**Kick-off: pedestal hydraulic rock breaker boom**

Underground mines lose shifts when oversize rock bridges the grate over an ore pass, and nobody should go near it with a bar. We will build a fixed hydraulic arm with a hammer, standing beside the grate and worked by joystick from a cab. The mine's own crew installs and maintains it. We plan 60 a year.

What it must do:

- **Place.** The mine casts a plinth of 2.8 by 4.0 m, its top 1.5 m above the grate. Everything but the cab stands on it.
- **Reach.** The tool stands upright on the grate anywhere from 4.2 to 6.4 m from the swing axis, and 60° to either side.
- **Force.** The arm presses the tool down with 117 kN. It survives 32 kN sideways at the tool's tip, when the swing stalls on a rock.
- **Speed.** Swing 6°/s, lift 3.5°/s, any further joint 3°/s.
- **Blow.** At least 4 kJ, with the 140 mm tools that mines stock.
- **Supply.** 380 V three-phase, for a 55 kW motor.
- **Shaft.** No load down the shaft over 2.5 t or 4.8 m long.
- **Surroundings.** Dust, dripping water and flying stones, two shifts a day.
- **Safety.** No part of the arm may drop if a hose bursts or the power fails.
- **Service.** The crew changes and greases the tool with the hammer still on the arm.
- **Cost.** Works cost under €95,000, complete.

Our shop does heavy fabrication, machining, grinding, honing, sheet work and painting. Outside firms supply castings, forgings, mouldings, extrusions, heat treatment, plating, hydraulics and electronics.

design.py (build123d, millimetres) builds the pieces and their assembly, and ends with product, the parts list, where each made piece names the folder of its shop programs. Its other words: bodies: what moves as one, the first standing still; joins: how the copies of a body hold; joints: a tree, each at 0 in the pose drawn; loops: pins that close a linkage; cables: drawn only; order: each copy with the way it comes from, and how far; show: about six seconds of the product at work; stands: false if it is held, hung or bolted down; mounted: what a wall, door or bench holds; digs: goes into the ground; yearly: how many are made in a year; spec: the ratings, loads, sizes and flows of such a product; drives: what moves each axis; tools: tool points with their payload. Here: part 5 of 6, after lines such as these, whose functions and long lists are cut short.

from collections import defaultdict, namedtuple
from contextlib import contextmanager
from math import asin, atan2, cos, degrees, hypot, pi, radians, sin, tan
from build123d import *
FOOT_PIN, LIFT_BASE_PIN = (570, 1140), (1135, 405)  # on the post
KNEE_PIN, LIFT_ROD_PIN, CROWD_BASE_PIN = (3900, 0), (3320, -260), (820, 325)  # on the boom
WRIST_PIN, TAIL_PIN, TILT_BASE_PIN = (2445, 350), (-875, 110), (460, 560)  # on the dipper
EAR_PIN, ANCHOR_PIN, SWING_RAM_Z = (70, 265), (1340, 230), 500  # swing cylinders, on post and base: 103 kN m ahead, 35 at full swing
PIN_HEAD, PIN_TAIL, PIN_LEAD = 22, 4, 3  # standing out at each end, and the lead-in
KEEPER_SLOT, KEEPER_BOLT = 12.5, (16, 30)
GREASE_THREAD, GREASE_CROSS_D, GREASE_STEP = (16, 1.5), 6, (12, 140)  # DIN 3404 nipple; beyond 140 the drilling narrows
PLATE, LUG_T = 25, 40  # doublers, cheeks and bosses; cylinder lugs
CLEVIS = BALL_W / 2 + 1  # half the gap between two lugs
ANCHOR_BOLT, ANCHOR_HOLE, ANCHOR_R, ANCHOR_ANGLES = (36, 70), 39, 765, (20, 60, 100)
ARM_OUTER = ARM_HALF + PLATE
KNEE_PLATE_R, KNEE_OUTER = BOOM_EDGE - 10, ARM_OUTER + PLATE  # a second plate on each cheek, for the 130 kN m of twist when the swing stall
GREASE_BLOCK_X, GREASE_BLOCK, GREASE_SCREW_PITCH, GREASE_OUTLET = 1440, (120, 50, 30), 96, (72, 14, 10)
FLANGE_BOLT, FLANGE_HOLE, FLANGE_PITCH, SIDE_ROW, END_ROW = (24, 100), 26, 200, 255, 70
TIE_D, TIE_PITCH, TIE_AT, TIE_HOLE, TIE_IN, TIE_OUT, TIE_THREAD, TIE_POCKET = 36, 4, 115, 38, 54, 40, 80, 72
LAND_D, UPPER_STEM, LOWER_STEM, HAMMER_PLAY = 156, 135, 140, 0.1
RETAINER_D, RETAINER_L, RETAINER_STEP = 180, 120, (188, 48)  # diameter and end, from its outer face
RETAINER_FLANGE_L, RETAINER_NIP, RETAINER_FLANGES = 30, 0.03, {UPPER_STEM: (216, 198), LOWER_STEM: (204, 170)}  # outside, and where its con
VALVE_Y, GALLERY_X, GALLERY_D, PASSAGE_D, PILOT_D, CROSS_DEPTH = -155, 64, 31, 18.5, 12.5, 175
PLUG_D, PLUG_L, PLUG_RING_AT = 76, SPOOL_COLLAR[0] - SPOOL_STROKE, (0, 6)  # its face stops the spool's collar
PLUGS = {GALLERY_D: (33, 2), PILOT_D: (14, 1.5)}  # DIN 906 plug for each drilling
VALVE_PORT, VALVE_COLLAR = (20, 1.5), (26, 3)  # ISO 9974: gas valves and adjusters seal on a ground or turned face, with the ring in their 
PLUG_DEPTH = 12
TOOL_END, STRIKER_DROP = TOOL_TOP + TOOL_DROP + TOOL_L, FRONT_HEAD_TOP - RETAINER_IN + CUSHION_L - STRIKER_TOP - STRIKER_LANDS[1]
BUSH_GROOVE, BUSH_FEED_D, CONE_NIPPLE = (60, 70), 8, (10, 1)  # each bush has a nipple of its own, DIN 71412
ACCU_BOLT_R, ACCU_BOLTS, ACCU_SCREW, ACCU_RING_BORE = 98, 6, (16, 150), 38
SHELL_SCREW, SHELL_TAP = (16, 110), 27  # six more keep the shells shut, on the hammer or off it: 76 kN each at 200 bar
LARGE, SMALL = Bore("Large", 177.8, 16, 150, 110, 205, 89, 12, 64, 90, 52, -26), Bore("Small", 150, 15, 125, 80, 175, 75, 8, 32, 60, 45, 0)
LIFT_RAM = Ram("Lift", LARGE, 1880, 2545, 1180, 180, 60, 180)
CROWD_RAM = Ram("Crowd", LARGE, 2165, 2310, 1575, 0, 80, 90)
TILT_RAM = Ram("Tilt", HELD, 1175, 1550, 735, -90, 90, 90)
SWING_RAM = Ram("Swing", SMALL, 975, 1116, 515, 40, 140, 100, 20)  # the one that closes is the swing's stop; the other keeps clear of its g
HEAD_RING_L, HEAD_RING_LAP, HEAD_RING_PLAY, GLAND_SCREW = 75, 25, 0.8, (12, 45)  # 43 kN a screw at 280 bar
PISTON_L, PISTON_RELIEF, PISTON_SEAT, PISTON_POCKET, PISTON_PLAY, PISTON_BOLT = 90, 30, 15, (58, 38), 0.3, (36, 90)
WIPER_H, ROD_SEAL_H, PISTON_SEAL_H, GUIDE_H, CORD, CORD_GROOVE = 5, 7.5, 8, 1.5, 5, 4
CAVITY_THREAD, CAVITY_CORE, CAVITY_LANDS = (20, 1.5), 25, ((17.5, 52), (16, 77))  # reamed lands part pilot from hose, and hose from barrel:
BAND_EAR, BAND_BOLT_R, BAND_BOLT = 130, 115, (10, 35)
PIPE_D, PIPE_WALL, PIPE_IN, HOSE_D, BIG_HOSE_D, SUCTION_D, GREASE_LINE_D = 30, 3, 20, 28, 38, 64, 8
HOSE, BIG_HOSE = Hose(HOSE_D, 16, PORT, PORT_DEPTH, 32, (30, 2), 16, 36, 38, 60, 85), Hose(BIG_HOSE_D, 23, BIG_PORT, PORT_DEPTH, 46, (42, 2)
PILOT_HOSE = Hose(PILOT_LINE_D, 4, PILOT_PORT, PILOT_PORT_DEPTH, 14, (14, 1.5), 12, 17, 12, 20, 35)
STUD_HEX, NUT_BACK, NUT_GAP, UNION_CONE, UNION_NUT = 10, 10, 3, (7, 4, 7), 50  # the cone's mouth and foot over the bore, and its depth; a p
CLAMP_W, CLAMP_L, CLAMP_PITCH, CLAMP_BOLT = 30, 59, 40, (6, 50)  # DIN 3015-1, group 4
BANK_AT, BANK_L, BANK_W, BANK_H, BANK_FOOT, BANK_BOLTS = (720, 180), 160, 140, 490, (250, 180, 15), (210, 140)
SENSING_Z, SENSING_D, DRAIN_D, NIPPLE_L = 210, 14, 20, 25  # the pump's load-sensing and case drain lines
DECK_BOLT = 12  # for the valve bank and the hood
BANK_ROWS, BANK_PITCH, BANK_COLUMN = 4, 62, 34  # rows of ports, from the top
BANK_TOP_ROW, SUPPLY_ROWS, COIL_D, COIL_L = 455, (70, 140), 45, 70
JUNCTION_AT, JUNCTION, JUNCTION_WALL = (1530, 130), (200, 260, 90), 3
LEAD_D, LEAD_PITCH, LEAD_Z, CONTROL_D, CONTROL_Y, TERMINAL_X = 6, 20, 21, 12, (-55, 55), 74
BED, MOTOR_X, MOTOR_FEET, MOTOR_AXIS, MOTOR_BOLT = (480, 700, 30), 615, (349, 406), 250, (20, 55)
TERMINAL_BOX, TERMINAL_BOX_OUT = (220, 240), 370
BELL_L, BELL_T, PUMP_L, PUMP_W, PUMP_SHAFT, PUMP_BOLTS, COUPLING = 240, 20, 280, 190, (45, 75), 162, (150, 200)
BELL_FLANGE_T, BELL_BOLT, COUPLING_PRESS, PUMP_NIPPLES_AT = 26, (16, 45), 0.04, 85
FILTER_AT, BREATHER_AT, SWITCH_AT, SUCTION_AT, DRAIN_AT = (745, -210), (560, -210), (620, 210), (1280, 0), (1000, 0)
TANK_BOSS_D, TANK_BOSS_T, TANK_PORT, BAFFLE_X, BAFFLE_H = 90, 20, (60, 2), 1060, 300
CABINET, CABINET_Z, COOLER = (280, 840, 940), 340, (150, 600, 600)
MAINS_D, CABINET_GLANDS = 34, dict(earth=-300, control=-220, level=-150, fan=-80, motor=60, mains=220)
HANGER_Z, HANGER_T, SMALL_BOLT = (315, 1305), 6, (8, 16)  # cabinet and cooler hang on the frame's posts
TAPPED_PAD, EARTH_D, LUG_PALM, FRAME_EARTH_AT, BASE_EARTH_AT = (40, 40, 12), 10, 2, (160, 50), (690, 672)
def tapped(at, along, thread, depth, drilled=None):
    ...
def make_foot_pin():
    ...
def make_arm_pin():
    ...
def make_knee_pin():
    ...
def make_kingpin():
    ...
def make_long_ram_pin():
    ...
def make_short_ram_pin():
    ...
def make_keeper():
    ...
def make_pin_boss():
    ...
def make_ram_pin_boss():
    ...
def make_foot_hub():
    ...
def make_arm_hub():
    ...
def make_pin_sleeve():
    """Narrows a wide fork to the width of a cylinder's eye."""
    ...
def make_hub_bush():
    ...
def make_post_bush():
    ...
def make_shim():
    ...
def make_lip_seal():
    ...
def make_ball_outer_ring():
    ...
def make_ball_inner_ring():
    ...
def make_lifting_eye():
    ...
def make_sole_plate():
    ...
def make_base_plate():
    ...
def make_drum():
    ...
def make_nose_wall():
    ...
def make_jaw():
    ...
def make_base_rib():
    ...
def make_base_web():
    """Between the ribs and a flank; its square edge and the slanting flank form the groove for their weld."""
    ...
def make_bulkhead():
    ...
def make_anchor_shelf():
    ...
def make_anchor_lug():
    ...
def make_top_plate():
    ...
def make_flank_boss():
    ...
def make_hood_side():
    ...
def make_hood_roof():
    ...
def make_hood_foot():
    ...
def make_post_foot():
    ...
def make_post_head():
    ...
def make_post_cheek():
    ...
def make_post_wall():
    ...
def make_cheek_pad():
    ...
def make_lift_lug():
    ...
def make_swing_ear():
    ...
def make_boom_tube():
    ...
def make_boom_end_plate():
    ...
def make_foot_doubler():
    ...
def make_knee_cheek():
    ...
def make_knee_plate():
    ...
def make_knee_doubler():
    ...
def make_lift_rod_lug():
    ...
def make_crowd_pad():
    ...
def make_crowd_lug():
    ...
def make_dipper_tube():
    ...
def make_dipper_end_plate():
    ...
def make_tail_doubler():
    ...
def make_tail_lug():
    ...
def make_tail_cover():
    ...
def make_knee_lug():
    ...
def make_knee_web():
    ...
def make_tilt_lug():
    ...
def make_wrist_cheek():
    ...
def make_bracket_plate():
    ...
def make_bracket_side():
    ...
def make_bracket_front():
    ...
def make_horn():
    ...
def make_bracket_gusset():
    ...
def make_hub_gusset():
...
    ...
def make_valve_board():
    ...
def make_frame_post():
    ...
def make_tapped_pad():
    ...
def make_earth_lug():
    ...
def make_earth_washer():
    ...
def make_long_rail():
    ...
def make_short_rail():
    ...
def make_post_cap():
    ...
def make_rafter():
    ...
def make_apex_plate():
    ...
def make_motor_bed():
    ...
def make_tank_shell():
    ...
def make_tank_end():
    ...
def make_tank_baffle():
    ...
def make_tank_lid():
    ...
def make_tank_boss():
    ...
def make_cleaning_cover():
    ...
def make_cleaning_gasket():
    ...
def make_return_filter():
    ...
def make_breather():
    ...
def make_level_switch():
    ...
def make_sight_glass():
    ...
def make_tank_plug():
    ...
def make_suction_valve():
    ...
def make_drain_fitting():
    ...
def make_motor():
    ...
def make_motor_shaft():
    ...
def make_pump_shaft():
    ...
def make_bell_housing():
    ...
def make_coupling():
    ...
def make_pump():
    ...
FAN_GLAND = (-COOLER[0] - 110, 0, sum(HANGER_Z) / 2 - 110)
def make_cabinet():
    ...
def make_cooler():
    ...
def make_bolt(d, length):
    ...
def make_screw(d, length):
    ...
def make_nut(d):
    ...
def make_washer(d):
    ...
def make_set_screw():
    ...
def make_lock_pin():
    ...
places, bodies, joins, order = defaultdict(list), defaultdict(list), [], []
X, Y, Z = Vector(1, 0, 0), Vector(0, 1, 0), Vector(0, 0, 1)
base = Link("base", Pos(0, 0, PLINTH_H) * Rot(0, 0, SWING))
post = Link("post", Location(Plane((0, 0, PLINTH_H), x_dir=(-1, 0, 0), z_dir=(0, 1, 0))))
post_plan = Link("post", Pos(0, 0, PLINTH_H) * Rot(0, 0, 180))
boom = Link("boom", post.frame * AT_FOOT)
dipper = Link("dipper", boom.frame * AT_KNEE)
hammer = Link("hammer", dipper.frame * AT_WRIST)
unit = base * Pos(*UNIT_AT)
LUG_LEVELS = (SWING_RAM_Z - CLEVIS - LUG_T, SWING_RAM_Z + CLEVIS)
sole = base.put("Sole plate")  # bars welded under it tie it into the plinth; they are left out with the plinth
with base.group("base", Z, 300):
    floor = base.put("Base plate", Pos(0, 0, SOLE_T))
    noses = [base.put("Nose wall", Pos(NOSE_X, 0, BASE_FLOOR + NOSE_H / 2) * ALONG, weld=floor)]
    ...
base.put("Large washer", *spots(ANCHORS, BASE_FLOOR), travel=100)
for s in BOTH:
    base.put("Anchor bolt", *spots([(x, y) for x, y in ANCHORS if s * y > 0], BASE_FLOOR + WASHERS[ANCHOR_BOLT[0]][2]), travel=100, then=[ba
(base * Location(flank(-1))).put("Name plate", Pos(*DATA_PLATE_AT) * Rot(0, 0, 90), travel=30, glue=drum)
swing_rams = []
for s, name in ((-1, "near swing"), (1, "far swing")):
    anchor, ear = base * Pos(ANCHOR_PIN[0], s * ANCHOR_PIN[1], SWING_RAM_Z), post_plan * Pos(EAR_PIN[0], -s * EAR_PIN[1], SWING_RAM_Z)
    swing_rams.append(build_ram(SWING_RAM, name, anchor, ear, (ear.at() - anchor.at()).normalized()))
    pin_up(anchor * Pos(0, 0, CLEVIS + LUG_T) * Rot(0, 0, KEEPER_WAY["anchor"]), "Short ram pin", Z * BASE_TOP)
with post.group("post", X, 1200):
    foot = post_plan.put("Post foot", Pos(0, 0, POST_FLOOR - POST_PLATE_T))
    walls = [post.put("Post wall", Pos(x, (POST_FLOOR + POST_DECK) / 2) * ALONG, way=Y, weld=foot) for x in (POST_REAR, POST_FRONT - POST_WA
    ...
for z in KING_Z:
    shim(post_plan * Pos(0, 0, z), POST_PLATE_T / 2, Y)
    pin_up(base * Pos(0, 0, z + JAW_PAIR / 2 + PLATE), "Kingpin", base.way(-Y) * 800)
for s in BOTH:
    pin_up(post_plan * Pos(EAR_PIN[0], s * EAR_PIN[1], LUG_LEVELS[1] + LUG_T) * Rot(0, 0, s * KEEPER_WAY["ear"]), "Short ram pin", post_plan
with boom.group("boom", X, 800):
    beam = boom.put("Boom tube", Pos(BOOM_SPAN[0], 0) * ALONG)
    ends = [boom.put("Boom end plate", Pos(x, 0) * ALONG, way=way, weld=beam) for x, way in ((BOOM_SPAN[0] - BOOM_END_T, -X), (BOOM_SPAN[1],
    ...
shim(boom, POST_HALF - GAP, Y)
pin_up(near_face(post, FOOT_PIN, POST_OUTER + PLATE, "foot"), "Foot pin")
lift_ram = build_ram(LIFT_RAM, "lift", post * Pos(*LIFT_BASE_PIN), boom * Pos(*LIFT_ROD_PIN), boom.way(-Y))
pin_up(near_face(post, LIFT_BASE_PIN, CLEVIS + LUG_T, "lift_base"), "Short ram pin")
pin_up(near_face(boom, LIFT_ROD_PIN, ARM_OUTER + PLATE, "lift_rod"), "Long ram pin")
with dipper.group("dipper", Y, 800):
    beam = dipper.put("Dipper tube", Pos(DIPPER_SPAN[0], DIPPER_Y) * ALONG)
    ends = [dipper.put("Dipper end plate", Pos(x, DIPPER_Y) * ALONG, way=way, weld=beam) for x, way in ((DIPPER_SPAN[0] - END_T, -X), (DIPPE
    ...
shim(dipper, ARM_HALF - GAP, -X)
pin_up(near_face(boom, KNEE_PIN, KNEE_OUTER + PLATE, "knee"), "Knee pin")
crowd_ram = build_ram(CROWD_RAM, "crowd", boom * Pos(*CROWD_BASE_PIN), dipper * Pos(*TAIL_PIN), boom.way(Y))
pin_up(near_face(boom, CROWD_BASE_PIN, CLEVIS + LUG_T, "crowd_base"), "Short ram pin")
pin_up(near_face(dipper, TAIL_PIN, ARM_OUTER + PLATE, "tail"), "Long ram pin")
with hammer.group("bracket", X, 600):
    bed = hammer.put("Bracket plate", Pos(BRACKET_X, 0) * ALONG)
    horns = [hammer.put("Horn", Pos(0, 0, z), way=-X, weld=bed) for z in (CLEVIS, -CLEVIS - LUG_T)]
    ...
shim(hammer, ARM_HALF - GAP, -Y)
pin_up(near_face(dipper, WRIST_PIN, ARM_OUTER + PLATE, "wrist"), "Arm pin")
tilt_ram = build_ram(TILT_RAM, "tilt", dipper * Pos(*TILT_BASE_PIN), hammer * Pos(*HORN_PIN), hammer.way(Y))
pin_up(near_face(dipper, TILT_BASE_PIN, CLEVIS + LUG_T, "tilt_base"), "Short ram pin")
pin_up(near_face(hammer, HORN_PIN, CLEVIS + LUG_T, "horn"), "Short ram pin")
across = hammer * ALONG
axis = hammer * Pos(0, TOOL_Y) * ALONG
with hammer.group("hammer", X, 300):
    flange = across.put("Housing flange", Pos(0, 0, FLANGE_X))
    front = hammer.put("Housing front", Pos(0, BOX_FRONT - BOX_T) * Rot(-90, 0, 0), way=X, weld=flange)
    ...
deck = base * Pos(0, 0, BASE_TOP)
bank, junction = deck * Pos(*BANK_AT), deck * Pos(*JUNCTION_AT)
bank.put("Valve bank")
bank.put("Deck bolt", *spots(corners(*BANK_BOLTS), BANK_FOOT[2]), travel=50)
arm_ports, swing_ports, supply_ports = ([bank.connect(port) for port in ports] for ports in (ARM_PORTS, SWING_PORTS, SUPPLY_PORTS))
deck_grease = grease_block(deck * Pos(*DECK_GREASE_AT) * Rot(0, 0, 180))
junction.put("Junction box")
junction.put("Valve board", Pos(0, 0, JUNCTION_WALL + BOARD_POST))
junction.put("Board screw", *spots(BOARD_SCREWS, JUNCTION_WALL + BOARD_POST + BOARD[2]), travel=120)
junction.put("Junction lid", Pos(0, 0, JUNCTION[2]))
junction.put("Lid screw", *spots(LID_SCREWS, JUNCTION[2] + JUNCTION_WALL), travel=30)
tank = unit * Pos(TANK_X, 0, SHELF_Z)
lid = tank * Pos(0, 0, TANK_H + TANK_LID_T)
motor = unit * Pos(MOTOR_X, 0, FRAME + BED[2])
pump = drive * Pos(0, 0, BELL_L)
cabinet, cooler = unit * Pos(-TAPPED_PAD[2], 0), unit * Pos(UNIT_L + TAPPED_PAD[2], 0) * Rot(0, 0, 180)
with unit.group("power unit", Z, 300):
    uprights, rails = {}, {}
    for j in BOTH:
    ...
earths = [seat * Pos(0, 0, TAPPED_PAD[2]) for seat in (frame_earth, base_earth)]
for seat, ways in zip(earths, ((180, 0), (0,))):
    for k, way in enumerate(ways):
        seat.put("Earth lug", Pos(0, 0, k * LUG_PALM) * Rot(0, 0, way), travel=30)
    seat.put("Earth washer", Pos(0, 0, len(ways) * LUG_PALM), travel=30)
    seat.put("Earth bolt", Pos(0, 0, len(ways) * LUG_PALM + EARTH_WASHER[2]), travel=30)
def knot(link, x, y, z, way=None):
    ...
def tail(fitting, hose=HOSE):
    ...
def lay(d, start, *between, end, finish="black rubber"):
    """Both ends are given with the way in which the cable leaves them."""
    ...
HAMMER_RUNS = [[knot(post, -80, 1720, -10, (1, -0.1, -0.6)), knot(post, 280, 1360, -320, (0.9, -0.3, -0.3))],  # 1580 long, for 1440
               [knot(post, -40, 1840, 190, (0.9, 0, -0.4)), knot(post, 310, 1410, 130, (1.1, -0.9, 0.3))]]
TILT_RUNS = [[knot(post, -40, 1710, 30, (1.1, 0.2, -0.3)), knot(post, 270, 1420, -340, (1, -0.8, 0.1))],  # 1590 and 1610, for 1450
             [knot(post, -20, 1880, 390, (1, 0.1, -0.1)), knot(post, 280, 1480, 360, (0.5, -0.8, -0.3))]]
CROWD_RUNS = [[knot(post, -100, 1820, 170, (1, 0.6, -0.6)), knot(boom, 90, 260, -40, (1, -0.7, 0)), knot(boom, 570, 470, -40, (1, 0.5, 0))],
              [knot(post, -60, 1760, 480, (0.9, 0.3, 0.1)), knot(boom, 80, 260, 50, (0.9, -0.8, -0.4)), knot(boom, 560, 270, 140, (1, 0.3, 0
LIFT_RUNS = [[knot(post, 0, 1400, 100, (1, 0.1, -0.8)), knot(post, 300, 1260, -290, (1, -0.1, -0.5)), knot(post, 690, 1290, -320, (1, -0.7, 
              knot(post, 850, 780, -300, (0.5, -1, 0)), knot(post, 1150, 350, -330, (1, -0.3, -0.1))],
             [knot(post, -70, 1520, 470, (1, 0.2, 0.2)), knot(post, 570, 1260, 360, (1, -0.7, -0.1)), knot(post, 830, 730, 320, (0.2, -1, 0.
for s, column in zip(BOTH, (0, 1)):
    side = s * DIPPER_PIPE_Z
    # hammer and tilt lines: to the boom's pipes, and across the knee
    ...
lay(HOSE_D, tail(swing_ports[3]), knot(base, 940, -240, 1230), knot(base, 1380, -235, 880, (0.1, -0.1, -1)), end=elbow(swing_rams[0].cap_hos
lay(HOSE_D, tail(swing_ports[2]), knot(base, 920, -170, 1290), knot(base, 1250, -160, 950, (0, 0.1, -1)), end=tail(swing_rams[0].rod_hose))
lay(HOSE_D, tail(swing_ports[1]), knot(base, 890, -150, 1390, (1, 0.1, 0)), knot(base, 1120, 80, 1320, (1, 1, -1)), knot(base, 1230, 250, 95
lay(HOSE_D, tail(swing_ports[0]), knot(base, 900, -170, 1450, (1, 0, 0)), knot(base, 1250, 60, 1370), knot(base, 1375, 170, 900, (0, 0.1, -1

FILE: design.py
# pressure, return and load sensing, over the back of the drum and along the plinth
sensing = (knot(bank, BANK_L / 2 + NIPPLE_L, 0, SENSING_Z, (1, 0, 0)), knot(pump, 0, -PUMP_W / 2 - NIPPLE_L, PUMP_NIPPLES_AT, (0, -1, 0)))
for d, start, end, out, aside in ((BIG_HOSE_D, tail(supply_ports[0]), tail(pump_port), 0, 0), (BIG_HOSE_D, tail(supply_ports[1]), tail(cooler_ports[0]), 50, 50), (SENSING_D, *sensing, 105, -70)):
    lay(d, start, knot(base, 1300, -60, 1070 + out), knot(base, 1680, -280, 1040 + out, (1, -0.7, -0.3)), knot(base, 1780 + aside, -420, 700),
        knot(base, 1900 + aside, -330, 200), knot(base, 2050 + aside, 100, 20, (0, 1, 0)), knot(base, 1850 + aside, 800, 20, (-0.5, 1, 0)), end=end)
lay(BIG_HOSE_D, tail(cooler_ports[1]), knot(unit, 1720, -630, 1240, (-0.5, 0, 0.8)), knot(unit, 1380, -380, 1450, (-1, 0.5, -0.1)), end=tail(filter_port))
lay(SUCTION_D, knot(tank, *SUCTION_AT, -TANK_BOSS_T - 100, (0, 0, -1)), end=knot(pump, -PUMP_W / 2 - 20, 0, PUMP_L - 70, (-1, 0, 0)))
lay(DRAIN_D, knot(pump, -PUMP_W / 2 - NIPPLE_L, 0, PUMP_NIPPLES_AT, (-1, 0, 0)), end=knot(tank, *DRAIN_AT, -TANK_BOSS_T - 15 - NIPPLE_L, (0, 0, -1)))


def outlet(block, end, side):
    return knot(block, end * GREASE_OUTLET[0], side * GREASE_OUTLET[1], GREASE_OUTLET[2], (end, 0, 0))


def nipple(link, at, face):
    """On the head of a pin, which stands out from a face at this Z."""
    way = 1 if face > 0 else -1
    return knot(link, *at, face + way * (PIN_HEAD + 12), (0, 0, way))


# from the dipper's block to the wrist, the tilt cylinder's base and the knee
lay(GREASE_LINE_D, outlet(dipper_grease, 1, 1), knot(dipper, 1780, 446, -60, (1, 0, -0.2)), knot(dipper, 2120, 460, -150), knot(dipper, 2260, 425, -205), knot(dipper, 2390, 365, -280),
    end=nipple(dipper, WRIST_PIN, -ARM_OUTER - PLATE))
lay(GREASE_LINE_D, outlet(dipper_grease, -1, -1), knot(dipper, 1100, 446, -85, (-1, 0, 0)), knot(dipper, 720, 446, -105, (-1, 0, 0)), knot(dipper, 560, 490, -150),
    end=nipple(dipper, TILT_BASE_PIN, -CLEVIS - LUG_T))
lay(GREASE_LINE_D, outlet(dipper_grease, -1, 1), knot(dipper, 1100, 446, -115, (-1, 0, -0.1)), knot(dipper, 710, 435, -165), knot(dipper, 600, 390, -181, (-1, -0.4, 0)),
    knot(dipper, 345, 250, -181, (-1, -0.6, 0)), knot(dipper, 255, 100, -190), knot(boom, 3700, -95, -220), knot(boom, 3840, -40, -300), end=nipple(boom, KNEE_PIN, -KNEE_OUTER - PLATE))
# from the deck's block, outside the hood, to both swing anchors and across the post's cheek to the lift cylinder's base
ANCHOR_FACE = LUG_LEVELS[1] + LUG_T
lay(GREASE_LINE_D, outlet(deck_grease, -1, 1), knot(base, 830, -290, 1010, (1, 0.3, -0.1)), knot(base, 1050, -285, 900), knot(base, 1290, -260, 760),
    end=nipple(base, (ANCHOR_PIN[0], -ANCHOR_PIN[1]), ANCHOR_FACE))
lay(GREASE_LINE_D, outlet(deck_grease, -1, -1), knot(base, 800, -220, 1005), knot(base, 1000, -30, 1003, (1, 1, 0)), knot(base, 1200, 160, 995), knot(base, 1320, 215, 820),
    end=nipple(base, (ANCHOR_PIN[0], ANCHOR_PIN[1]), ANCHOR_FACE))
lay(GREASE_LINE_D, outlet(deck_grease, 1, 1), knot(base, 245, -345, 1010, (-1, 0, -0.2)), knot(base, 200, -370, 850, (0, -0.1, -1)), knot(base, 200, -385, 420, (-0.1, 0, -1)),
    knot(post, 200, 260, -330), knot(post, 420, 290, -245), knot(post, 575, 365, -232, (1, 0.4, 0)), knot(post, 715, 405, -232, (1, 0, 0)), knot(post, 850, 355, -232, (1, -0.4, 0)),
    knot(post, 1040, 340, -215), end=nipple(post, LIFT_BASE_PIN, -CLEVIS - LUG_T))


# power unit
def earth_lug(stud, way, below=0):
    return knot(stud * Rot(0, 0, way), 45, 0, below * LUG_PALM + EARTH_D / 2 + 2, (1, 0, 0))


def cabinet_gland(name):
    return knot(cabinet, -CABINET[0] / 2, CABINET_GLANDS[name], CABINET_Z - 30, (0, 0, -1))


lay(MAINS_D, cabinet_gland("mains"), knot(unit, -90, 440, 60, (0.6, 1, -0.5)), knot(unit, 200, 580, 18, (1, 0, 0)), end=knot(unit, 900, 580, 18, (-1, 0, 0)))
lay(EARTH_D, cabinet_gland("earth"), knot(unit, -60, -430, 80), end=earth_lug(earths[0], 180), finish="green plastic")
lay(EARTH_D, earth_lug(earths[0], 0, 1), knot(unit, 520, -620, 6, (1, -1.5, 0)), knot(base, 590, 950, 12, (0.35, -1, 0)), end=earth_lug(earths[1], 0), finish="green plastic")
lay(MAINS_D, cabinet_gland("motor"), knot(unit, 40, 170, 130, (1, 0.6, 0.2)), knot(unit, 190, 290, 280, (1, 0.3, 0.9)),
    end=knot(motor, -TERMINAL_BOX[0] / 2 - 30, TERMINAL_BOX_OUT - 50, MOTOR_AXIS, (-1, 0, 0)))
lay(CONTROL_D, cabinet_gland("fan"), knot(unit, 0, -200, 160), knot(unit, 330, -335, 138, (1, 0, 0)), knot(unit, 900, -335, 138, (1, 0, 0)), knot(unit, 1450, -335, 108, (1, 0, 0)), knot(unit, 1800, -180, 250), knot(unit, 2000, -20, 500),
    end=knot(cooler, *FAN_GLAND, (0, 0, -1)))
lay(CONTROL_D, cabinet_gland("level"), knot(unit, -20, -140, 225, (1, 0, 0.4)), knot(unit, 50, -100, 500, (0.1, 0.3, 1)), knot(unit, 70, 100, 1130, (0.1, 0.2, 1)), knot(unit, 250, 230, 1310, (1, 0.2, 0.2)), knot(unit, 610, 220, 1400, (1, 0, 0)),
    end=knot(lid, *SWITCH_AT, TANK_BOSS_T + 66, (0, 0, 1)))


# junction box
def terminal(wall, y):
    return knot(junction, wall * TERMINAL_X, y, LEAD_Z, (wall, 0, 0)), knot(junction, wall * (JUNCTION[0] / 2 + 25), y, LEAD_Z, (wall, 0, 0))


lay(CONTROL_D, *terminal(1, CONTROL_Y[1]), knot(base, 1740, 190, 1010, (1, 0.1, -0.2)), knot(base, 1840, 260, 400), knot(base, 1800, 650, 6, (-0.5, 1, 0)), knot(base, 1300, 1150, 6, (-1, 0.4, 0)), knot(base, 0, 1330, 6, (-1, 0.5, 0)), end=cabinet_gland("control"))
lay(CONTROL_D, *terminal(1, CONTROL_Y[0]), knot(base, 1750, 70, 1010, (1, 0, -0.2)), knot(base, 1950, -50, 500), knot(base, 2120, -450, 6, (0.3, -1, 0)), end=knot(base, 2150, -900, 6, (0, 1, 0)))
for (x, z), y in zip(COILS, LEADS_Y):
    coil = bank * Pos(x, BANK_W / 2 + COIL_L - 12, z) * Rot(0, 40 * (x < 0), 0)
    level, (seat, gland) = z - BANK_PITCH / 2 * (x < 0), terminal(-1, y)
    lay(LEAD_D, knot(coil, COIL_D / 2, 0, 0, (1, 0, 0)), *[knot(bank, -x, BANK_W / 2 + COIL_L - 12, level, (1, 0, 0))] * (x < 0), knot(bank, 420, 130, level / 2, (1, -0.1, -0.7)),
        (*gland[:2], -gland[2]), end=seat, finish="grey plastic")


def copies(piece, shape):
    return [place * shape for place in places[piece]]


if __name__ == "__main__":
    assembly = Compound(children=[
        *copies("Base plate", make_base_plate()),  # Base plate
        *copies("Drum", make_drum()),  # Drum
        *copies("Nose wall", make_nose_wall()),  # Nose wall
        *copies("Jaw", make_jaw()),  # Jaw
        *copies("Base rib", make_base_rib()),  # Base rib
        *copies("Bulkhead", make_bulkhead()),  # Bulkhead
        *copies("Anchor shelf", make_anchor_shelf()),  # Anchor shelf
        *copies("Anchor lug", make_anchor_lug()),  # Anchor lug
        *copies("Top plate", make_top_plate()),  # Top plate
        *copies("Post foot", make_post_foot()),  # Post foot
        *copies("Post head", make_post_head()),  # Post head
        *copies("Post cheek", make_post_cheek()),  # Post cheek
        *copies("Post wall", make_post_wall()),  # Post wall
        *copies("Cheek pad", make_cheek_pad()),  # Cheek pad
        *copies("Lift lug", make_lift_lug()),  # Lift lug
        *copies("Swing ear", make_swing_ear()),  # Swing ear
        *copies("Boom tube", make_boom_tube()),  # Boom tube
        *copies("Boom end plate", make_boom_end_plate()),  # Boom end plate
        *copies("Foot doubler", make_foot_doubler()),  # Foot doubler
        *copies("Foot hub", make_foot_hub()),  # Foot hub
        *copies("Knee cheek", make_knee_cheek()),  # Knee cheek
        *copies("Knee plate", make_knee_plate()),  # Knee plate
        *copies("Knee doubler", make_knee_doubler()),  # Knee doubler
        *copies("Lift rod lug", make_lift_rod_lug()),  # Lift rod lug
        *copies("Crowd pad", make_crowd_pad()),  # Crowd pad
        *copies("Crowd lug", make_crowd_lug()),  # Crowd lug
        *copies("Dipper tube", make_dipper_tube()),  # Dipper tube
        *copies("Dipper end plate", make_dipper_end_plate()),  # Dipper end plate
        *copies("Tail doubler", make_tail_doubler()),  # Tail doubler
        *copies("Tail lug", make_tail_lug()),  # Tail lug
        *copies("Tail cover", make_tail_cover()),  # Tail cover
        *copies("Knee lug", make_knee_lug()),  # Knee lug
        *copies("Knee web", make_knee_web()),  # Knee web
        *copies("Tilt lug", make_tilt_lug()),  # Tilt lug
        *copies("Wrist cheek", make_wrist_cheek()),  # Wrist cheek
        *copies("Arm hub", make_arm_hub()),  # Arm hub
        *copies("Pin sleeve", make_pin_sleeve()),  # Pin sleeve
        *copies("Pin boss", make_pin_boss()),  # Pin boss
        *copies("Ram pin boss", make_ram_pin_boss()),  # Ram pin boss
        *copies("Lifting eye", make_lifting_eye()),  # Lifting eye
        *copies("Keeper", make_keeper()),  # Keeper
        *copies("Bracket plate", make_bracket_plate()),  # Bracket plate
        *copies("Bracket side", make_bracket_side()),  # Bracket side
        *copies("Bracket front", make_bracket_front()),  # Bracket front
        *copies("Horn", make_horn()),  # Horn
        *copies("Bracket gusset", make_bracket_gusset()),  # Bracket gusset
        *copies("Hub gusset", make_hub_gusset()),  # Hub gusset
        *copies("Twin stand", make_twin_stand()),  # Twin stand
        *copies("Single stand", make_single_stand()),  # Single stand
        *copies("Stand pad", make_stand_pad()),  # Stand pad
        *copies("Stand block", make_stand_block()),  # Stand block
        *copies("Sole plate", make_sole_plate()),  # Sole plate
        *copies("Flank boss", make_flank_boss()),  # Flank boss
        *copies("Hood side", make_hood_side()),  # Hood side
        *copies("Hood roof", make_hood_roof()),  # Hood roof
        *copies("Hood foot", make_hood_foot()),  # Hood foot
        *copies("Foot pin", make_foot_pin()),  # Foot pin
        *copies("Arm pin", make_arm_pin()),  # Arm pin
        *copies("Knee pin", make_knee_pin()),  # Knee pin
        *copies("Kingpin", make_kingpin()),  # Kingpin
        *copies("Long ram pin", make_long_ram_pin()),  # Long ram pin
        *copies("Short ram pin", make_short_ram_pin()),  # Short ram pin
        *copies("Hub bush", make_hub_bush()),  # Hub bush
        *copies("Post bush", make_post_bush()),  # Post bush
        *copies("Shim", make_shim()),  # Shim
        *copies("Lift barrel", make_lift_barrel()),  # Lift barrel
        *copies("Lift rod", make_lift_rod()),  # Lift rod

        *copies("Lift pipe", make_lift_pipe()),  # Lift pipe
        *copies("Crowd barrel", make_crowd_barrel()),  # Crowd barrel
        *copies("Crowd rod", make_crowd_rod()),  # Crowd rod
        *copies("Crowd pipe", make_crowd_pipe()),  # Crowd pipe
        *copies("Tilt barrel", make_tilt_barrel()),  # Tilt barrel
        *copies("Tilt rod", make_tilt_rod()),  # Tilt rod
        *copies("Tilt pipe", make_tilt_pipe()),  # Tilt pipe
        *copies("Swing barrel", make_swing_barrel()),  # Swing barrel
        *copies("Swing rod", make_swing_rod()),  # Swing rod
        *copies("Swing pipe", make_swing_pipe()),  # Swing pipe
        *copies("Lift stop tube", make_lift_stop_tube()),  # Lift stop tube
        *copies("Crowd stop tube", make_crowd_stop_tube()),  # Crowd stop tube
        *copies("Cap eye", make_cap_eye()),  # Cap eye
        *copies("Large rod eye", make_large_rod_eye()),  # Large rod eye
        *copies("Small rod eye", make_small_rod_eye()),  # Small rod eye
        *copies("Barrel band", make_barrel_band()),  # Barrel band
        *copies("Large cap", make_large_cap()),  # Large cap
        *copies("Large head ring", make_large_head_ring()),  # Large head ring
        *copies("Large gland", make_large_gland()),  # Large gland
        *copies("Large piston", make_large_piston()),  # Large piston
        *copies("Large port block", make_large_port_block()),  # Large port block
        *copies("Large pipe stay", make_large_pipe_stay()),  # Large pipe stay
        *copies("Small cap", make_small_cap()),  # Small cap
        *copies("Small head ring", make_small_head_ring()),  # Small head ring
        *copies("Small gland", make_small_gland()),  # Small gland
        *copies("Small piston", make_small_piston()),  # Small piston
        *copies("Small port block", make_small_port_block()),  # Small port block
        *copies("Tilt port block", make_tilt_port_block()),  # Tilt port block
        *copies("Small pipe stay", make_small_pipe_stay()),  # Small pipe stay
        *copies("Tilt pipe stay", make_tilt_pipe_stay()),  # Tilt pipe stay
        *copies("Boom pipe", make_boom_pipe()),  # Boom pipe
        *copies("Dipper pipe", make_dipper_pipe()),  # Dipper pipe
        *copies("Spout", make_spout()),  # Spout
        *copies("Housing flange", make_housing_flange()),  # Housing flange
        *copies("Housing side", make_housing_side()),  # Housing side
        *copies("Housing front", make_housing_front()),  # Housing front
        *copies("Wear plate", make_wear_plate()),  # Wear plate
        *copies("Housing back", make_housing_back()),  # Housing back
        *copies("Housing guard", make_housing_guard()),  # Housing guard
        *copies("Housing foot", make_housing_foot()),  # Housing foot
        *copies("Short rib", make_short_rib()),  # Short rib
        *copies("Long rib", make_long_rib()),  # Long rib
        *copies("Name plate", make_name_plate()),  # Name plate
        *copies("Upper buffer", make_upper_buffer()),  # Upper buffer
        *copies("Lower buffer", make_lower_buffer()),  # Lower buffer
        *copies("Back pad", make_back_pad()),  # Back pad
        *copies("Side liner", make_side_liner()),  # Side liner
        *copies("Front liner", make_front_liner()),  # Front liner
        *copies("Rear liner", make_rear_liner()),  # Rear liner
        *copies("Back head", make_back_head()),  # Back head
        *copies("Hammer cylinder", make_hammer_cylinder()),  # Hammer cylinder
        *copies("Front head", make_front_head()),  # Front head
        *copies("Through bolt", make_through_bolt()),  # Through bolt
        *copies("Accumulator body", make_accumulator_body()),  # Accumulator body
        *copies("Accumulator cover", make_accumulator_cover()),  # Accumulator cover
        *copies("Upper retainer", make_upper_retainer()),  # Upper retainer
        *copies("Lower retainer", make_lower_retainer()),  # Lower retainer
        *copies("Valve plug", make_valve_plug()),  # Valve plug
        *copies("Thrust ring", make_thrust_ring()),  # Thrust ring
        *copies("Tool pin", make_tool_pin()),  # Tool pin
        *copies("Hammer piston", make_hammer_piston()),  # Hammer piston
        *copies("Spool", make_spool()),  # Spool
        *copies("Tool bush", make_tool_bush()),  # Tool bush
        *copies("Valve board", make_valve_board()),  # Valve board
        *copies("Frame post", make_frame_post()),  # Frame post
        *copies("Long rail", make_long_rail()),  # Long rail
        *copies("Short rail", make_short_rail()),  # Short rail
        *copies("Post cap", make_post_cap()),  # Post cap
        *copies("Tapped pad", make_tapped_pad()),  # Tapped pad
        *copies("Rafter", make_rafter()),  # Rafter
        *copies("Apex plate", make_apex_plate()),  # Apex plate
        *copies("Motor bed", make_motor_bed()),  # Motor bed
        *copies("Tank shell", make_tank_shell()),  # Tank shell
        *copies("Tank end", make_tank_end()),  # Tank end
        *copies("Tank baffle", make_tank_baffle()),  # Tank baffle
        *copies("Tank lid", make_tank_lid()),  # Tank lid
        *copies("Tank boss", make_tank_boss()),  # Tank boss
        *copies("Cleaning cover", make_cleaning_cover()),  # Cleaning cover
        *copies("Cleaning gasket", make_cleaning_gasket()),  # Cleaning gasket
        *copies("Base web", make_base_web()),  # Base web
        *copies("Swing piston", make_swing_piston()),  # Swing piston
        *copies("Ball outer ring", make_ball_outer_ring()),  # Ball outer ring
        *copies("Ball inner ring", make_ball_inner_ring()),  # Ball inner ring
        *copies("Circlip", make_circlip()),  # Circlip
        *copies("Lip seal", make_lip_seal()),  # Lip seal
        *copies("Grease nipple", make_grease_nipple()),  # Grease nipple
        *copies("Cone nipple", make_cone_nipple()),  # Cone nipple
        *copies("Large wiper", make_wiper(LARGE.rod)),  # Large wiper
        *copies("Large rod seal", make_rod_seal(LARGE.rod)),  # Large rod seal
        *copies("Large piston seal", make_piston_seal(LARGE)),  # Large piston seal
        *copies("Large guide ring", make_guide_ring(LARGE)),  # Large guide ring
        *copies("Large rod O-ring", make_o_ring(LARGE.rod + 2 * (CORD_GROOVE - CORD))),  # Large rod O-ring
        *copies("Large gland O-ring", make_o_ring(LARGE.bore - 2 * CORD_GROOVE)),  # Large gland O-ring
        *copies("Large back-up ring", make_back_up_ring(LARGE)),  # Large back-up ring
        *copies("Small wiper", make_wiper(SMALL.rod)),  # Small wiper
        *copies("Small rod seal", make_rod_seal(SMALL.rod)),  # Small rod seal
        *copies("Small piston seal", make_piston_seal(SMALL)),  # Small piston seal
        *copies("Small guide ring", make_guide_ring(SMALL)),  # Small guide ring
        *copies("Cushion ring", make_cushion_ring()),  # Cushion ring
        *copies("Small rod O-ring", make_o_ring(SMALL.rod + 2 * (CORD_GROOVE - CORD))),  # Small rod O-ring
        *copies("Small gland O-ring", make_o_ring(SMALL.bore - 2 * CORD_GROOVE)),  # Small gland O-ring
        *copies("Small back-up ring", make_back_up_ring(SMALL)),  # Small back-up ring
        *copies("Upper stem seal", make_rod_seal(UPPER_STEM)),  # Upper stem seal
        *copies("Lower stem seal", make_rod_seal(LOWER_STEM)),  # Lower stem seal
        *copies("Upper buffer seal", make_buffer_seal(UPPER_STEM)),  # Upper buffer seal
        *copies("Lower buffer seal", make_buffer_seal(LOWER_STEM)),  # Lower buffer seal
        *copies("Stem wiper", make_wiper(LOWER_STEM)),  # Stem wiper
        *copies("Retainer O-ring", make_o_ring(RETAINER_D - 2 * CORD_GROOVE)),  # Retainer O-ring
        *copies("Drain O-ring", make_o_ring(RETAINER_STEP[0] - 2 * CORD_GROOVE)),  # Drain O-ring
        *copies("Gas O-ring", make_o_ring(RETAINER_FLANGES[UPPER_STEM][0] - 2 * CORD_GROOVE)),  # Gas O-ring
        *copies("Plug O-ring", make_o_ring(PLUG_D - 2 * CORD_GROOVE)),  # Plug O-ring
        *copies("Accumulator O-ring", make_o_ring(ACCU_RING_BORE)),  # Accumulator O-ring
        *copies("Diaphragm", make_diaphragm()),  # Diaphragm
        *copies("Tool", make_tool()),  # Tool
        *copies("Lock pin", make_lock_pin()),  # Lock pin
        *copies("Large plug", make_plug(GALLERY_D)),  # Large plug
        *copies("Small plug", make_plug(PILOT_D)),  # Small plug
        *copies("Gas valve", make_gas_valve()),  # Gas valve
        *copies("Adjuster", make_adjuster()),  # Adjuster
        *copies("Holding valve", make_holding_valve()),  # Holding valve
        *copies("Pilot adaptor", make_adaptor(PILOT_HOSE)),  # Pilot adaptor
        *copies("Pilot tail", make_port_tail(PILOT_HOSE)),  # Pilot tail
        *copies("Drain fitting", make_drain_fitting()),  # Drain fitting
        *copies("Earth lug", make_earth_lug()),  # Earth lug
        *copies("Earth washer", make_earth_washer()),  # Earth washer
        *copies("Port adaptor", make_adaptor(HOSE)),  # Port adaptor
        *copies("Port tail", make_port_tail(HOSE)),  # Port tail
        *copies("Big port adaptor", make_adaptor(BIG_HOSE)),  # Big port adaptor
        *copies("Big port tail", make_port_tail(BIG_HOSE)),  # Big port tail
        *copies("Port elbow", make_port_elbow()),  # Port elbow
        *copies("Stud elbow", make_stud_elbow()),  # Stud elbow
        *copies("Pipe tail", make_pipe_tail(HOSE)),  # Pipe tail
        *copies("Big pipe tail", make_pipe_tail(BIG_HOSE)),  # Big pipe tail
        *copies("Pipe elbow", make_pipe_elbow()),  # Pipe elbow
        *copies("Stop valve", make_stop_valve()),  # Stop valve
        *copies("Single clamp half", make_single_clamp()),  # Single clamp half
        *copies("Grease block", make_grease_block()),  # Grease block
        *copies("Valve bank", make_valve_bank()),  # Valve bank
        *copies("Junction box", make_junction_box()),  # Junction box
        *copies("Junction lid", make_junction_lid()),  # Junction lid
        *copies("Motor", make_motor()),  # Motor
        *copies("Motor shaft", make_motor_shaft()),  # Motor shaft
        *copies("Pump shaft", make_pump_shaft()),  # Pump shaft
        *copies("Coupling", make_coupling()),  # Coupling
        *copies("Bell housing", make_bell_housing()),  # Bell housing
        *copies("Pump", make_pump()),  # Pump
        *copies("Return filter", make_return_filter()),  # Return filter
        *copies("Breather", make_breather()),  # Breather
        *copies("Level switch", make_level_switch()),  # Level switch
        *copies("Sight glass", make_sight_glass()),  # Sight glass
        *copies("Tank plug", make_tank_plug()),  # Tank plug
        *copies("Suction valve", make_suction_valve()),  # Suction valve
        *copies("Cabinet", make_cabinet()),  # Cabinet
        *copies("Cooler", make_cooler()),  # Cooler
        *copies("Anchor bolt", make_bolt(*ANCHOR_BOLT)),  # Anchor bolt
        *copies("Piston bolt", make_screw(*PISTON_BOLT)),  # Piston bolt
        *copies("Through bolt nut", make_nut(TIE_D)),  # Through bolt nut
        *copies("Keeper bolt", make_bolt(*KEEPER_BOLT)),  # Keeper bolt
        *copies("Gland screw", make_screw(*GLAND_SCREW)),  # Gland screw
        *copies("Accumulator screw", make_screw(*ACCU_SCREW)),  # Accumulator screw
        *copies("Shell screw", make_screw(*SHELL_SCREW)),  # Shell screw
        *copies("Flange bolt", make_bolt(*FLANGE_BOLT)),  # Flange bolt
        *copies("Flange nut", make_nut(FLANGE_BOLT[0])),  # Flange nut
        *copies("Flange washer", make_washer(FLANGE_BOLT[0])),  # Flange washer
        *copies("Large washer", make_washer(TIE_D)),  # Large washer
        *copies("Clamp bolt", make_bolt(*CLAMP_BOLT)),  # Clamp bolt
        *copies("Band bolt", make_bolt(*BAND_BOLT)),  # Band bolt
        *copies("Band nut", make_nut(BAND_BOLT[0])),  # Band nut
        *copies("Grease block bolt", make_bolt(8, 40)),  # Grease block bolt
        *copies("Small bolt", make_bolt(*SMALL_BOLT)),  # Small bolt
        *copies("Cover bolt", make_bolt(8, 20)),  # Cover bolt
        *copies("Earth bolt", make_bolt(8, 12)),  # Earth bolt
        *copies("Deck bolt", make_bolt(DECK_BOLT, 30)),  # Deck bolt
        *copies("Hood bolt", make_bolt(DECK_BOLT, 20)),  # Hood bolt
        *copies("Pump bolt", make_screw(16, 40)),  # Pump bolt
        *copies("Bell bolt", make_bolt(*BELL_BOLT)),  # Bell bolt
        *copies("Motor bolt", make_bolt(*MOTOR_BOLT)),  # Motor bolt
        *copies("Set screw", make_set_screw()),  # Set screw
        *copies("Board screw", make_screw(4, 8)),  # Board screw
        *copies("Lid screw", make_screw(4, 12)),  # Lid screw
    ])


# ================================================================ the product
STEEL, MILD, C45, ALLOY, CASE, CAST = "structural steel S355", "mild steel S235", "steel C45", "alloy steel 42CrMo4", "case-hardening steel 16MnCr5", "cast steel"
ORANGE, RED, BLACK, WHITE, GREY, PRIMER, OCHRE = "#f8401c paint", "#d81c14 paint", "#17161a paint", "#f6f4ee paint", "grey paint", "#c4a582 paint", "#b87830 paint"
BRIGHT, BLACKENED, ZINC = "steel", "blackened steel", "zinc steel"
WORKING_BAR, PEAK_BAR, RELIEF_BAR = 200, 240, 280  # the pump's cut-off; the highest relief, which a cylinder sees in a shock


def made(folder, material, finish, **more):
    return dict(folder=folder, material=material, finish=finish, **more)


def male(thread, length):
    return [{"male": True, "d": thread[0], "pitch": thread[1], "from": [0, 0, 0], "to": [0, 0, -length]}]


def female(*taps):
    return [{"male": False, "d": t.thread[0], "pitch": t.thread[1], "from": t.at, "to": Vector(t.at) + Vector(t.along) * t.thread[2]} for t in taps]


def adaptor_threads(hose):
    return male(hose.stud, hose.stud_l) + [{"male": True, "d": hose.union[0], "pitch": hose.union[1], "from": [0, 0, STUD_HEX], "to": [0, 0, STUD_HEX + hose.union_l]}]


def swivel_thread(hose):
    return female(tapped((0, 0, NUT_GAP - hose.union_l), DOWN, hose.union, hose.union_l))


def hinge(name, on, moves, link, limits=None, pose=0):
    return dict(name=name, type="hinge", on=on, moves=moves, at=link.at(), axis=link.way(Z), **({"range": [limit - pose for limit in limits]} if limits else {}))


TIE_THREADS = [{"male": True, "d": TIE_D, "pitch": TIE_PITCH, "from": [0, 0, z], "to": [0, 0, z + TIE_THREAD]} for z in (0, TIE_L - TIE_THREAD)]
RAMS = {"near swing": (SWING_RAM, swing_rams[0], "base", "post"), "far swing": (SWING_RAM, swing_rams[1], "base", "post"),
        "lift": (LIFT_RAM, lift_ram, "post", "boom"), "crowd": (CROWD_RAM, crowd_ram, "boom", "dipper"), "tilt": (TILT_RAM, tilt_ram, "dipper", "hammer")}


def torque(pivot, bar, pushing=(), pulling=()):
    """N m about a pivot from cylinders at a pressure, with their levers as drawn."""
    total = 0
    for name in (*pushing, *pulling):
        ram, built = RAMS[name][:2]
        area = pi / 4 * (ram.size.bore**2 - ram.size.rod**2 * (name in pulling))
        total += area * bar / 10 * abs((built.barrel.at() - pivot.at()).cross(built.barrel.way(X)).dot(pivot.way(Z))) / 1000
    return int(total / 1000) * 1000


def drive_of(joint, pivot, speed, brake, pushing=(), pulling=()):
    parts = RAMS[(*pushing, *pulling)[0]][1].copies
    return dict(joint=joint, by=[parts["barrel"], parts["piston"]], rated=torque(pivot, WORKING_BAR, pushing, pulling), peak=torque(pivot, PEAK_BAR, pushing, pulling), speed=speed, brake=brake)


def travel_of(name):
    ram, built = RAMS[name][:2]
    return [ram.closed - built.length, ram.closed + ram.stroke - built.length]


def oil(fitting, chamber):
    return {"of": "hydraulic oil", "bar": RELIEF_BAR, "in": fitting[1] - fitting[2] * 5, "out": chamber, "bore": 10}


TIP = axis.at(0, 0, TOOL_END)

product = {
    "name": "Pedestal hydraulic rock breaker boom",
    "yearly": 60,
    "pieces": {
        "Base plate": made("base_plate", STEEL, ORANGE),
        "Drum": made("drum", STEEL, ORANGE),
        "Nose wall": made("nose_wall", STEEL, ORANGE),
        "Jaw": made("jaw", STEEL, ORANGE),
        "Base rib": made("base_rib", STEEL, ORANGE),
        "Bulkhead": made("bulkhead", STEEL, ORANGE),
        "Anchor shelf": made("anchor_shelf", STEEL, ORANGE),
        "Anchor lug": made("anchor_lug", STEEL, ORANGE),
        "Top plate": made("top_plate", STEEL, ORANGE),
        "Post foot": made("post_foot", STEEL, ORANGE),
        "Post head": made("post_head", STEEL, ORANGE),
        "Post cheek": made("post_cheek", STEEL, ORANGE),
        "Post wall": made("post_wall", STEEL, ORANGE),
        "Cheek pad": made("cheek_pad", STEEL, ORANGE),
        "Lift lug": made("lift_lug", STEEL, ORANGE),
        "Swing ear": made("swing_ear", STEEL, ORANGE),
        "Boom tube": made("boom_tube", STEEL, ORANGE),
        "Boom end plate": made("boom_end_plate", STEEL, ORANGE),
        "Foot doubler": made("foot_doubler", STEEL, ORANGE),
        "Foot hub": made("foot_hub", STEEL, ORANGE),
        "Knee cheek": made("knee_cheek", STEEL, ORANGE),
        "Knee plate": made("knee_plate", STEEL, ORANGE),
        "Knee doubler": made("knee_doubler", STEEL, ORANGE),
        "Lift rod lug": made("lift_rod_lug", STEEL, ORANGE),
        "Crowd pad": made("crowd_pad", STEEL, ORANGE),
        "Crowd lug": made("crowd_lug", STEEL, ORANGE),
        "Dipper tube": made("dipper_tube", STEEL, ORANGE),
        "Dipper end plate": made("dipper_end_plate", STEEL, ORANGE),
        "Tail doubler": made("tail_doubler", STEEL, ORANGE),
        "Tail lug": made("tail_lug", STEEL, ORANGE),
        "Tail cover": made("tail_cover", STEEL, ORANGE),
        "Knee lug": made("knee_lug", STEEL, ORANGE),
        "Knee web": made("knee_web", STEEL, ORANGE),
        "Tilt lug": made("tilt_lug", STEEL, ORANGE),
        "Wrist cheek": made("wrist_cheek", STEEL, ORANGE),
        "Arm hub": made("arm_hub", STEEL, ORANGE),
        "Pin sleeve": made("pin_sleeve", STEEL, ORANGE),
        "Pin boss": made("pin_boss", STEEL, ORANGE),
        "Ram pin boss": made("ram_pin_boss", STEEL, ORANGE),
        "Lifting eye": made("lifting_eye", STEEL, ORANGE),
        "Keeper": made("keeper", STEEL, ORANGE),
        "Bracket plate": made("bracket_plate", STEEL, ORANGE),
        "Bracket side": made("bracket_side", STEEL, ORANGE),
        "Bracket front": made("bracket_front", STEEL, ORANGE),
        "Horn": made("horn", STEEL, ORANGE),
        "Bracket gusset": made("bracket_gusset", STEEL, ORANGE),
        "Hub gusset": made("hub_gusset", STEEL, ORANGE),
        "Twin stand": made("twin_stand", STEEL, ORANGE),
        "Single stand": made("single_stand", STEEL, ORANGE),
        "Stand pad": made("stand_pad", STEEL, ORANGE),
        "Stand block": made("stand_block", STEEL, ORANGE),
        "Sole plate": made("sole_plate", MILD, PRIMER),
        "Flank boss": made("flank_boss", STEEL, OCHRE),
        "Hood side": made("hood_side", MILD, ORANGE),
        "Hood roof": made("hood_roof", MILD, ORANGE),
        "Hood foot": made("hood_foot", MILD, ORANGE),
        "Foot pin": made("foot_pin", ALLOY, ORANGE),
        "Arm pin": made("arm_pin", ALLOY, ORANGE),
        "Knee pin": made("knee_pin", ALLOY, ORANGE),
        "Kingpin": made("kingpin", ALLOY, ORANGE),
        "Long ram pin": made("long_ram_pin", ALLOY, ORANGE),
        "Short ram pin": made("short_ram_pin", ALLOY, ORANGE),
        "Hub bush": made("hub_bush", CASE, BRIGHT),
        "Post bush": made("post_bush", CASE, BRIGHT),
        "Shim": made("shim", "steel DC01", "zinc steel"),
        "Lift barrel": made("lift_barrel", STEEL, BLACK),
        "Lift rod": made("lift_rod", C45, "chrome"),
        "Lift pipe": made("lift_pipe", MILD, BLACK),
        "Crowd barrel": made("crowd_barrel", STEEL, BLACK),
        "Crowd rod": made("crowd_rod", C45, "chrome"),
        "Crowd pipe": made("crowd_pipe", MILD, BLACK),
        "Tilt barrel": made("tilt_barrel", STEEL, BLACK),
        "Tilt rod": made("tilt_rod", C45, "chrome"),
        "Tilt pipe": made("tilt_pipe", MILD, BLACK),
        "Swing barrel": made("swing_barrel", STEEL, BLACK),
        "Swing rod": made("swing_rod", C45, "chrome"),
        "Swing pipe": made("swing_pipe", MILD, BLACK),
        "Lift stop tube": made("lift_stop_tube", MILD, BRIGHT),
        "Crowd stop tube": made("crowd_stop_tube", MILD, BRIGHT),
        "Cap eye": made("cap_eye", STEEL, BLACK),
        "Large rod eye": made("large_rod_eye", CAST, BLACK),
        "Small rod eye": made("small_rod_eye", CAST, BLACK),
        "Barrel band": made("barrel_band", MILD, BLACK),
        "Large cap": made("large_cap", STEEL, BLACK),
        "Large head ring": made("large_head_ring", STEEL, BLACK),
        "Large gland": made("large_gland", "ductile iron", BLACK),
        "Large piston": made("large_piston", C45, BRIGHT),
        "Large port block": made("large_port_block", STEEL, BLACK),
        "Large pipe stay": made("large_pipe_stay", STEEL, BLACK),
        "Small cap": made("small_cap", STEEL, BLACK),
        "Small head ring": made("small_head_ring", STEEL, BLACK),
        "Small gland": made("small_gland", "ductile iron", BLACK),
        "Small piston": made("small_piston", C45, BRIGHT),
        "Small port block": made("small_port_block", STEEL, BLACK),
        "Tilt port block": made("tilt_port_block", STEEL, BLACK),
        "Small pipe stay": made("small_pipe_stay", STEEL, BLACK),
        "Tilt pipe stay": made("tilt_pipe_stay", STEEL, BLACK),
        "Boom pipe": made("boom_pipe", MILD, BLACK),
        "Dipper pipe": made("dipper_pipe", MILD, BLACK),
        "Spout": made("spout", MILD, BLACK),
        "Housing flange": made("housing_flange", STEEL, WHITE),
        "Housing side": made("housing_side", STEEL, WHITE),
        "Housing front": made("housing_front", STEEL, WHITE),
        "Wear plate": made("wear_plate", STEEL, WHITE),
        "Housing back": made("housing_back", STEEL, WHITE),
        "Housing guard": made("housing_guard", STEEL, WHITE),
        "Housing foot": made("housing_foot", STEEL, WHITE),
        "Short rib": made("short_rib", STEEL, WHITE),
        "Long rib": made("long_rib", STEEL, WHITE),
        "Name plate": made("name_plate", "stainless steel 304", "stainless steel"),
        "Upper buffer": made("upper_buffer", "rubber NBR", "black rubber"),
        "Lower buffer": made("lower_buffer", "rubber NBR", "black rubber"),
        "Back pad": made("back_pad", "rubber NBR", "black rubber"),
        "Side liner": made("side_liner", "acetal (POM)", "black plastic"),
        "Front liner": made("front_liner", "acetal (POM)", "black plastic"),
        "Rear liner": made("rear_liner", "acetal (POM)", "black plastic"),
        "Back head": made("back_head", ALLOY, BLACKENED),
        "Hammer cylinder": made("hammer_cylinder", ALLOY, BLACKENED),
        "Front head": made("front_head", ALLOY, BLACKENED, threads=female(*FRONT_HEAD_HOLES[:4], *TOOL_GREASE_WAYS)),
        "Through bolt": made("through_bolt", ALLOY, BLACKENED, threads=TIE_THREADS),
        "Accumulator body": made("accumulator_body", ALLOY, BLACKENED),
        "Accumulator cover": made("accumulator_cover", ALLOY, BLACKENED),
        "Upper retainer": made("upper_retainer", ALLOY, BRIGHT),
        "Lower retainer": made("lower_retainer", ALLOY, BRIGHT),
        "Valve plug": made("valve_plug", ALLOY, BRIGHT),
        "Thrust ring": made("thrust_ring", ALLOY, BRIGHT),
        "Tool pin": made("tool_pin", ALLOY, BRIGHT),
        "Hammer piston": made("hammer_piston", CASE, BRIGHT),
        "Spool": made("spool", CASE, BRIGHT),
        "Tool bush": made("tool_bush", CASE, BRIGHT),
        "Valve board": made("valve_board", "FR4", "green plastic"),
        "Frame post": made("frame_post", MILD, RED),
        "Long rail": made("long_rail", MILD, RED),
        "Short rail": made("short_rail", MILD, RED),
        "Post cap": made("post_cap", MILD, RED),
        "Tapped pad": made("tapped_pad", MILD, RED),
        "Rafter": made("rafter", MILD, RED),
        "Apex plate": made("apex_plate", MILD, RED),
        "Motor bed": made("motor_bed", MILD, RED),
        "Tank shell": made("tank_shell", MILD, RED),
        "Tank end": made("tank_end", MILD, RED),
        "Tank baffle": made("tank_baffle", MILD, RED),
        "Tank lid": made("tank_lid", MILD, RED),
        "Tank boss": made("tank_boss", MILD, RED),
        "Cleaning cover": made("cleaning_cover", MILD, RED),
        "Cleaning gasket": made("cleaning_gasket", "rubber NBR", "black rubber"),
        "Base web": made("base_web", STEEL, ORANGE),
        "Swing piston": made("swing_piston", C45, BRIGHT),
        "Ball outer ring": dict(bought="spherical plain bearing GE 80 LO", finish=BLACKENED, material="steel"),
        "Ball inner ring": dict(bought="spherical plain bearing GE 80 LO", finish=BRIGHT, material="steel"),
        "Circlip": dict(bought="circlip for bores DIN 472 120 x 4", finish=BLACKENED, material="spring steel"),
        "Lip seal": dict(bought="pin dust seal 100 x 112 x 7, NBR", finish="black rubber", material="rubber NBR"),
        "Grease nipple": dict(bought="button-head grease nipple DIN 3404 M16x1.5", finish=ZINC, material="steel", threads=male(GREASE_THREAD, 7)),
        "Cone nipple": dict(bought="cone grease nipple DIN 71412 A M10x1", finish=ZINC, material="steel", threads=male(CONE_NIPPLE, 6)),
        "Large wiper": dict(bought="rod wiper 110 x 120 x 8, polyurethane", finish="#2a5caa rubber", material="TPU"),
        "Large rod seal": dict(bought="rod seal 110 x 125 x 12, polyurethane", finish="#2a5caa rubber", material="TPU"),
        "Large piston seal": dict(bought="piston seal 150 x 134 x 12, polyurethane", finish="#2a5caa rubber", material="TPU"),
        "Large guide ring": dict(bought="split guide ring 150 x 147 x 15, filled PTFE", finish="brown plastic", material="PTFE", flexible=True),
        "Large rod O-ring": dict(bought="ORING 108x5", finish="black rubber", material="rubber NBR"),
        "Large gland O-ring": dict(bought="ORING 142x5", finish="black rubber", material="rubber NBR"),
        "Large back-up ring": dict(bought="back-up ring 142 x 150 x 1.5, hard polyurethane", finish="white plastic", material="TPU"),
        "Small wiper": dict(bought="rod wiper 80 x 90 x 8, polyurethane", finish="#2a5caa rubber", material="TPU"),
        "Small rod seal": dict(bought="rod seal 80 x 95 x 12, polyurethane", finish="#2a5caa rubber", material="TPU"),
        "Small piston seal": dict(bought="piston seal 125 x 109 x 12, polyurethane", finish="#2a5caa rubber", material="TPU"),
        "Small guide ring": dict(bought="split guide ring 125 x 122 x 15, filled PTFE", finish="brown plastic", material="PTFE", flexible=True),
        "Cushion ring": dict(bought="piston ring 125 x 115 x 4 with hooked joint, cast iron", finish=BLACKENED, material="cast iron"),
        "Small rod O-ring": dict(bought="ORING 78x5", finish="black rubber", material="rubber NBR"),
        "Small gland O-ring": dict(bought="ORING 117x5", finish="black rubber", material="rubber NBR"),
        "Small back-up ring": dict(bought="back-up ring 117 x 125 x 1.5, hard polyurethane", finish="white plastic", material="TPU"),
        "Upper stem seal": dict(bought="U-packing for hammer pistons 135 x 150 x 12, polyurethane", finish="#2a5caa rubber", material="TPU"),
        "Lower stem seal": dict(bought="U-packing for hammer pistons 140 x 155 x 12, polyurethane", finish="#2a5caa rubber", material="TPU"),
        "Upper buffer seal": dict(bought="buffer seal for hammer pistons 135 x 150 x 8, polyurethane", finish="#2a5caa rubber", material="TPU"),
        "Lower buffer seal": dict(bought="buffer seal for hammer pistons 140 x 155 x 8, polyurethane", finish="#2a5caa rubber", material="TPU"),
        "Stem wiper": dict(bought="dust wiper 140 x 150 x 8, polyurethane", finish="#2a5caa rubber", material="TPU"),
        "Retainer O-ring": dict(bought="ORING 172x5", finish="black rubber", material="rubber NBR"),
        "Drain O-ring": dict(bought="ORING 180x5", finish="black rubber", material="rubber NBR"),
        "Gas O-ring": dict(bought="ORING 208x5", finish="black rubber", material="rubber NBR"),
        "Plug O-ring": dict(bought="ORING 68x5", finish="black rubber", material="rubber NBR"),
        "Accumulator O-ring": dict(bought="ORING 38x5", finish="black rubber", material="rubber NBR"),
        "Diaphragm": dict(bought="accumulator diaphragm 170 with bead and steel button, NBR", finish="black rubber", material="rubber NBR"),
        "Tool": dict(bought="breaker moil point 140 x 1190, forged and hardened 42CrMo4", finish="#4a423c steel", material=ALLOY),
        "Lock pin": dict(bought="spring pin ISO 8752 25 x 200", finish=BLACKENED, material="spring steel"),
        "Large plug": dict(bought="screw plug DIN 906 M33x2", finish=ZINC, material="steel", threads=male(PLUGS[GALLERY_D], PLUG_DEPTH)),
        "Small plug": dict(bought="screw plug DIN 906 M14x1.5", finish=ZINC, material="steel", threads=male(PLUGS[PILOT_D], PLUG_DEPTH)),
        "Gas valve": dict(bought="nitrogen charging valve on an ISO 9974-2 stud M20x1.5, with NBR face seal", finish=ZINC, material="steel", threads=male(VALVE_PORT, PLUG_DEPTH)),
        "Adjuster": dict(bought="needle valve cartridge on an ISO 9974-2 stud M20x1.5, with NBR face seal, 250 bar", finish=BLACKENED, material="steel", threads=male(VALVE_PORT, PLUG_DEPTH)),
        "Holding valve": dict(bought="counterbalance and overload valve cartridge M20x1.5 with its seals, three ports, spring vented to the air, 60 L/min, set between 140 and 350 bar", finish=ZINC, material="steel", threads=male(CAVITY_THREAD, PLUG_DEPTH)),
        "Pilot adaptor": dict(bought="adaptor 6S on an ISO 6149 stud M10x1, with O-ring", finish=ZINC, material="steel", threads=adaptor_threads(PILOT_HOSE)),
        "Pilot tail": dict(bought="hose tail DN4 with swivel nut 6S", finish=ZINC, material="steel", threads=swivel_thread(PILOT_HOSE)),
        "Drain fitting": dict(bought="hose tail DN12 on a stud M60x2", finish=ZINC, material="steel", threads=male(TANK_PORT, TANK_BOSS_T - 2)),
        "Earth lug": dict(bought="compression cable lug 35 mm2 for M8", finish="copper", material="copper"),
        "Earth washer": dict(bought="serrated lock washer DIN 6798 A 8.4", finish=ZINC, material="steel"),
        "Port adaptor": dict(bought="adaptor 20S on an ISO 6149 stud M27x2, with O-ring", finish=ZINC, material="steel", threads=adaptor_threads(HOSE)),
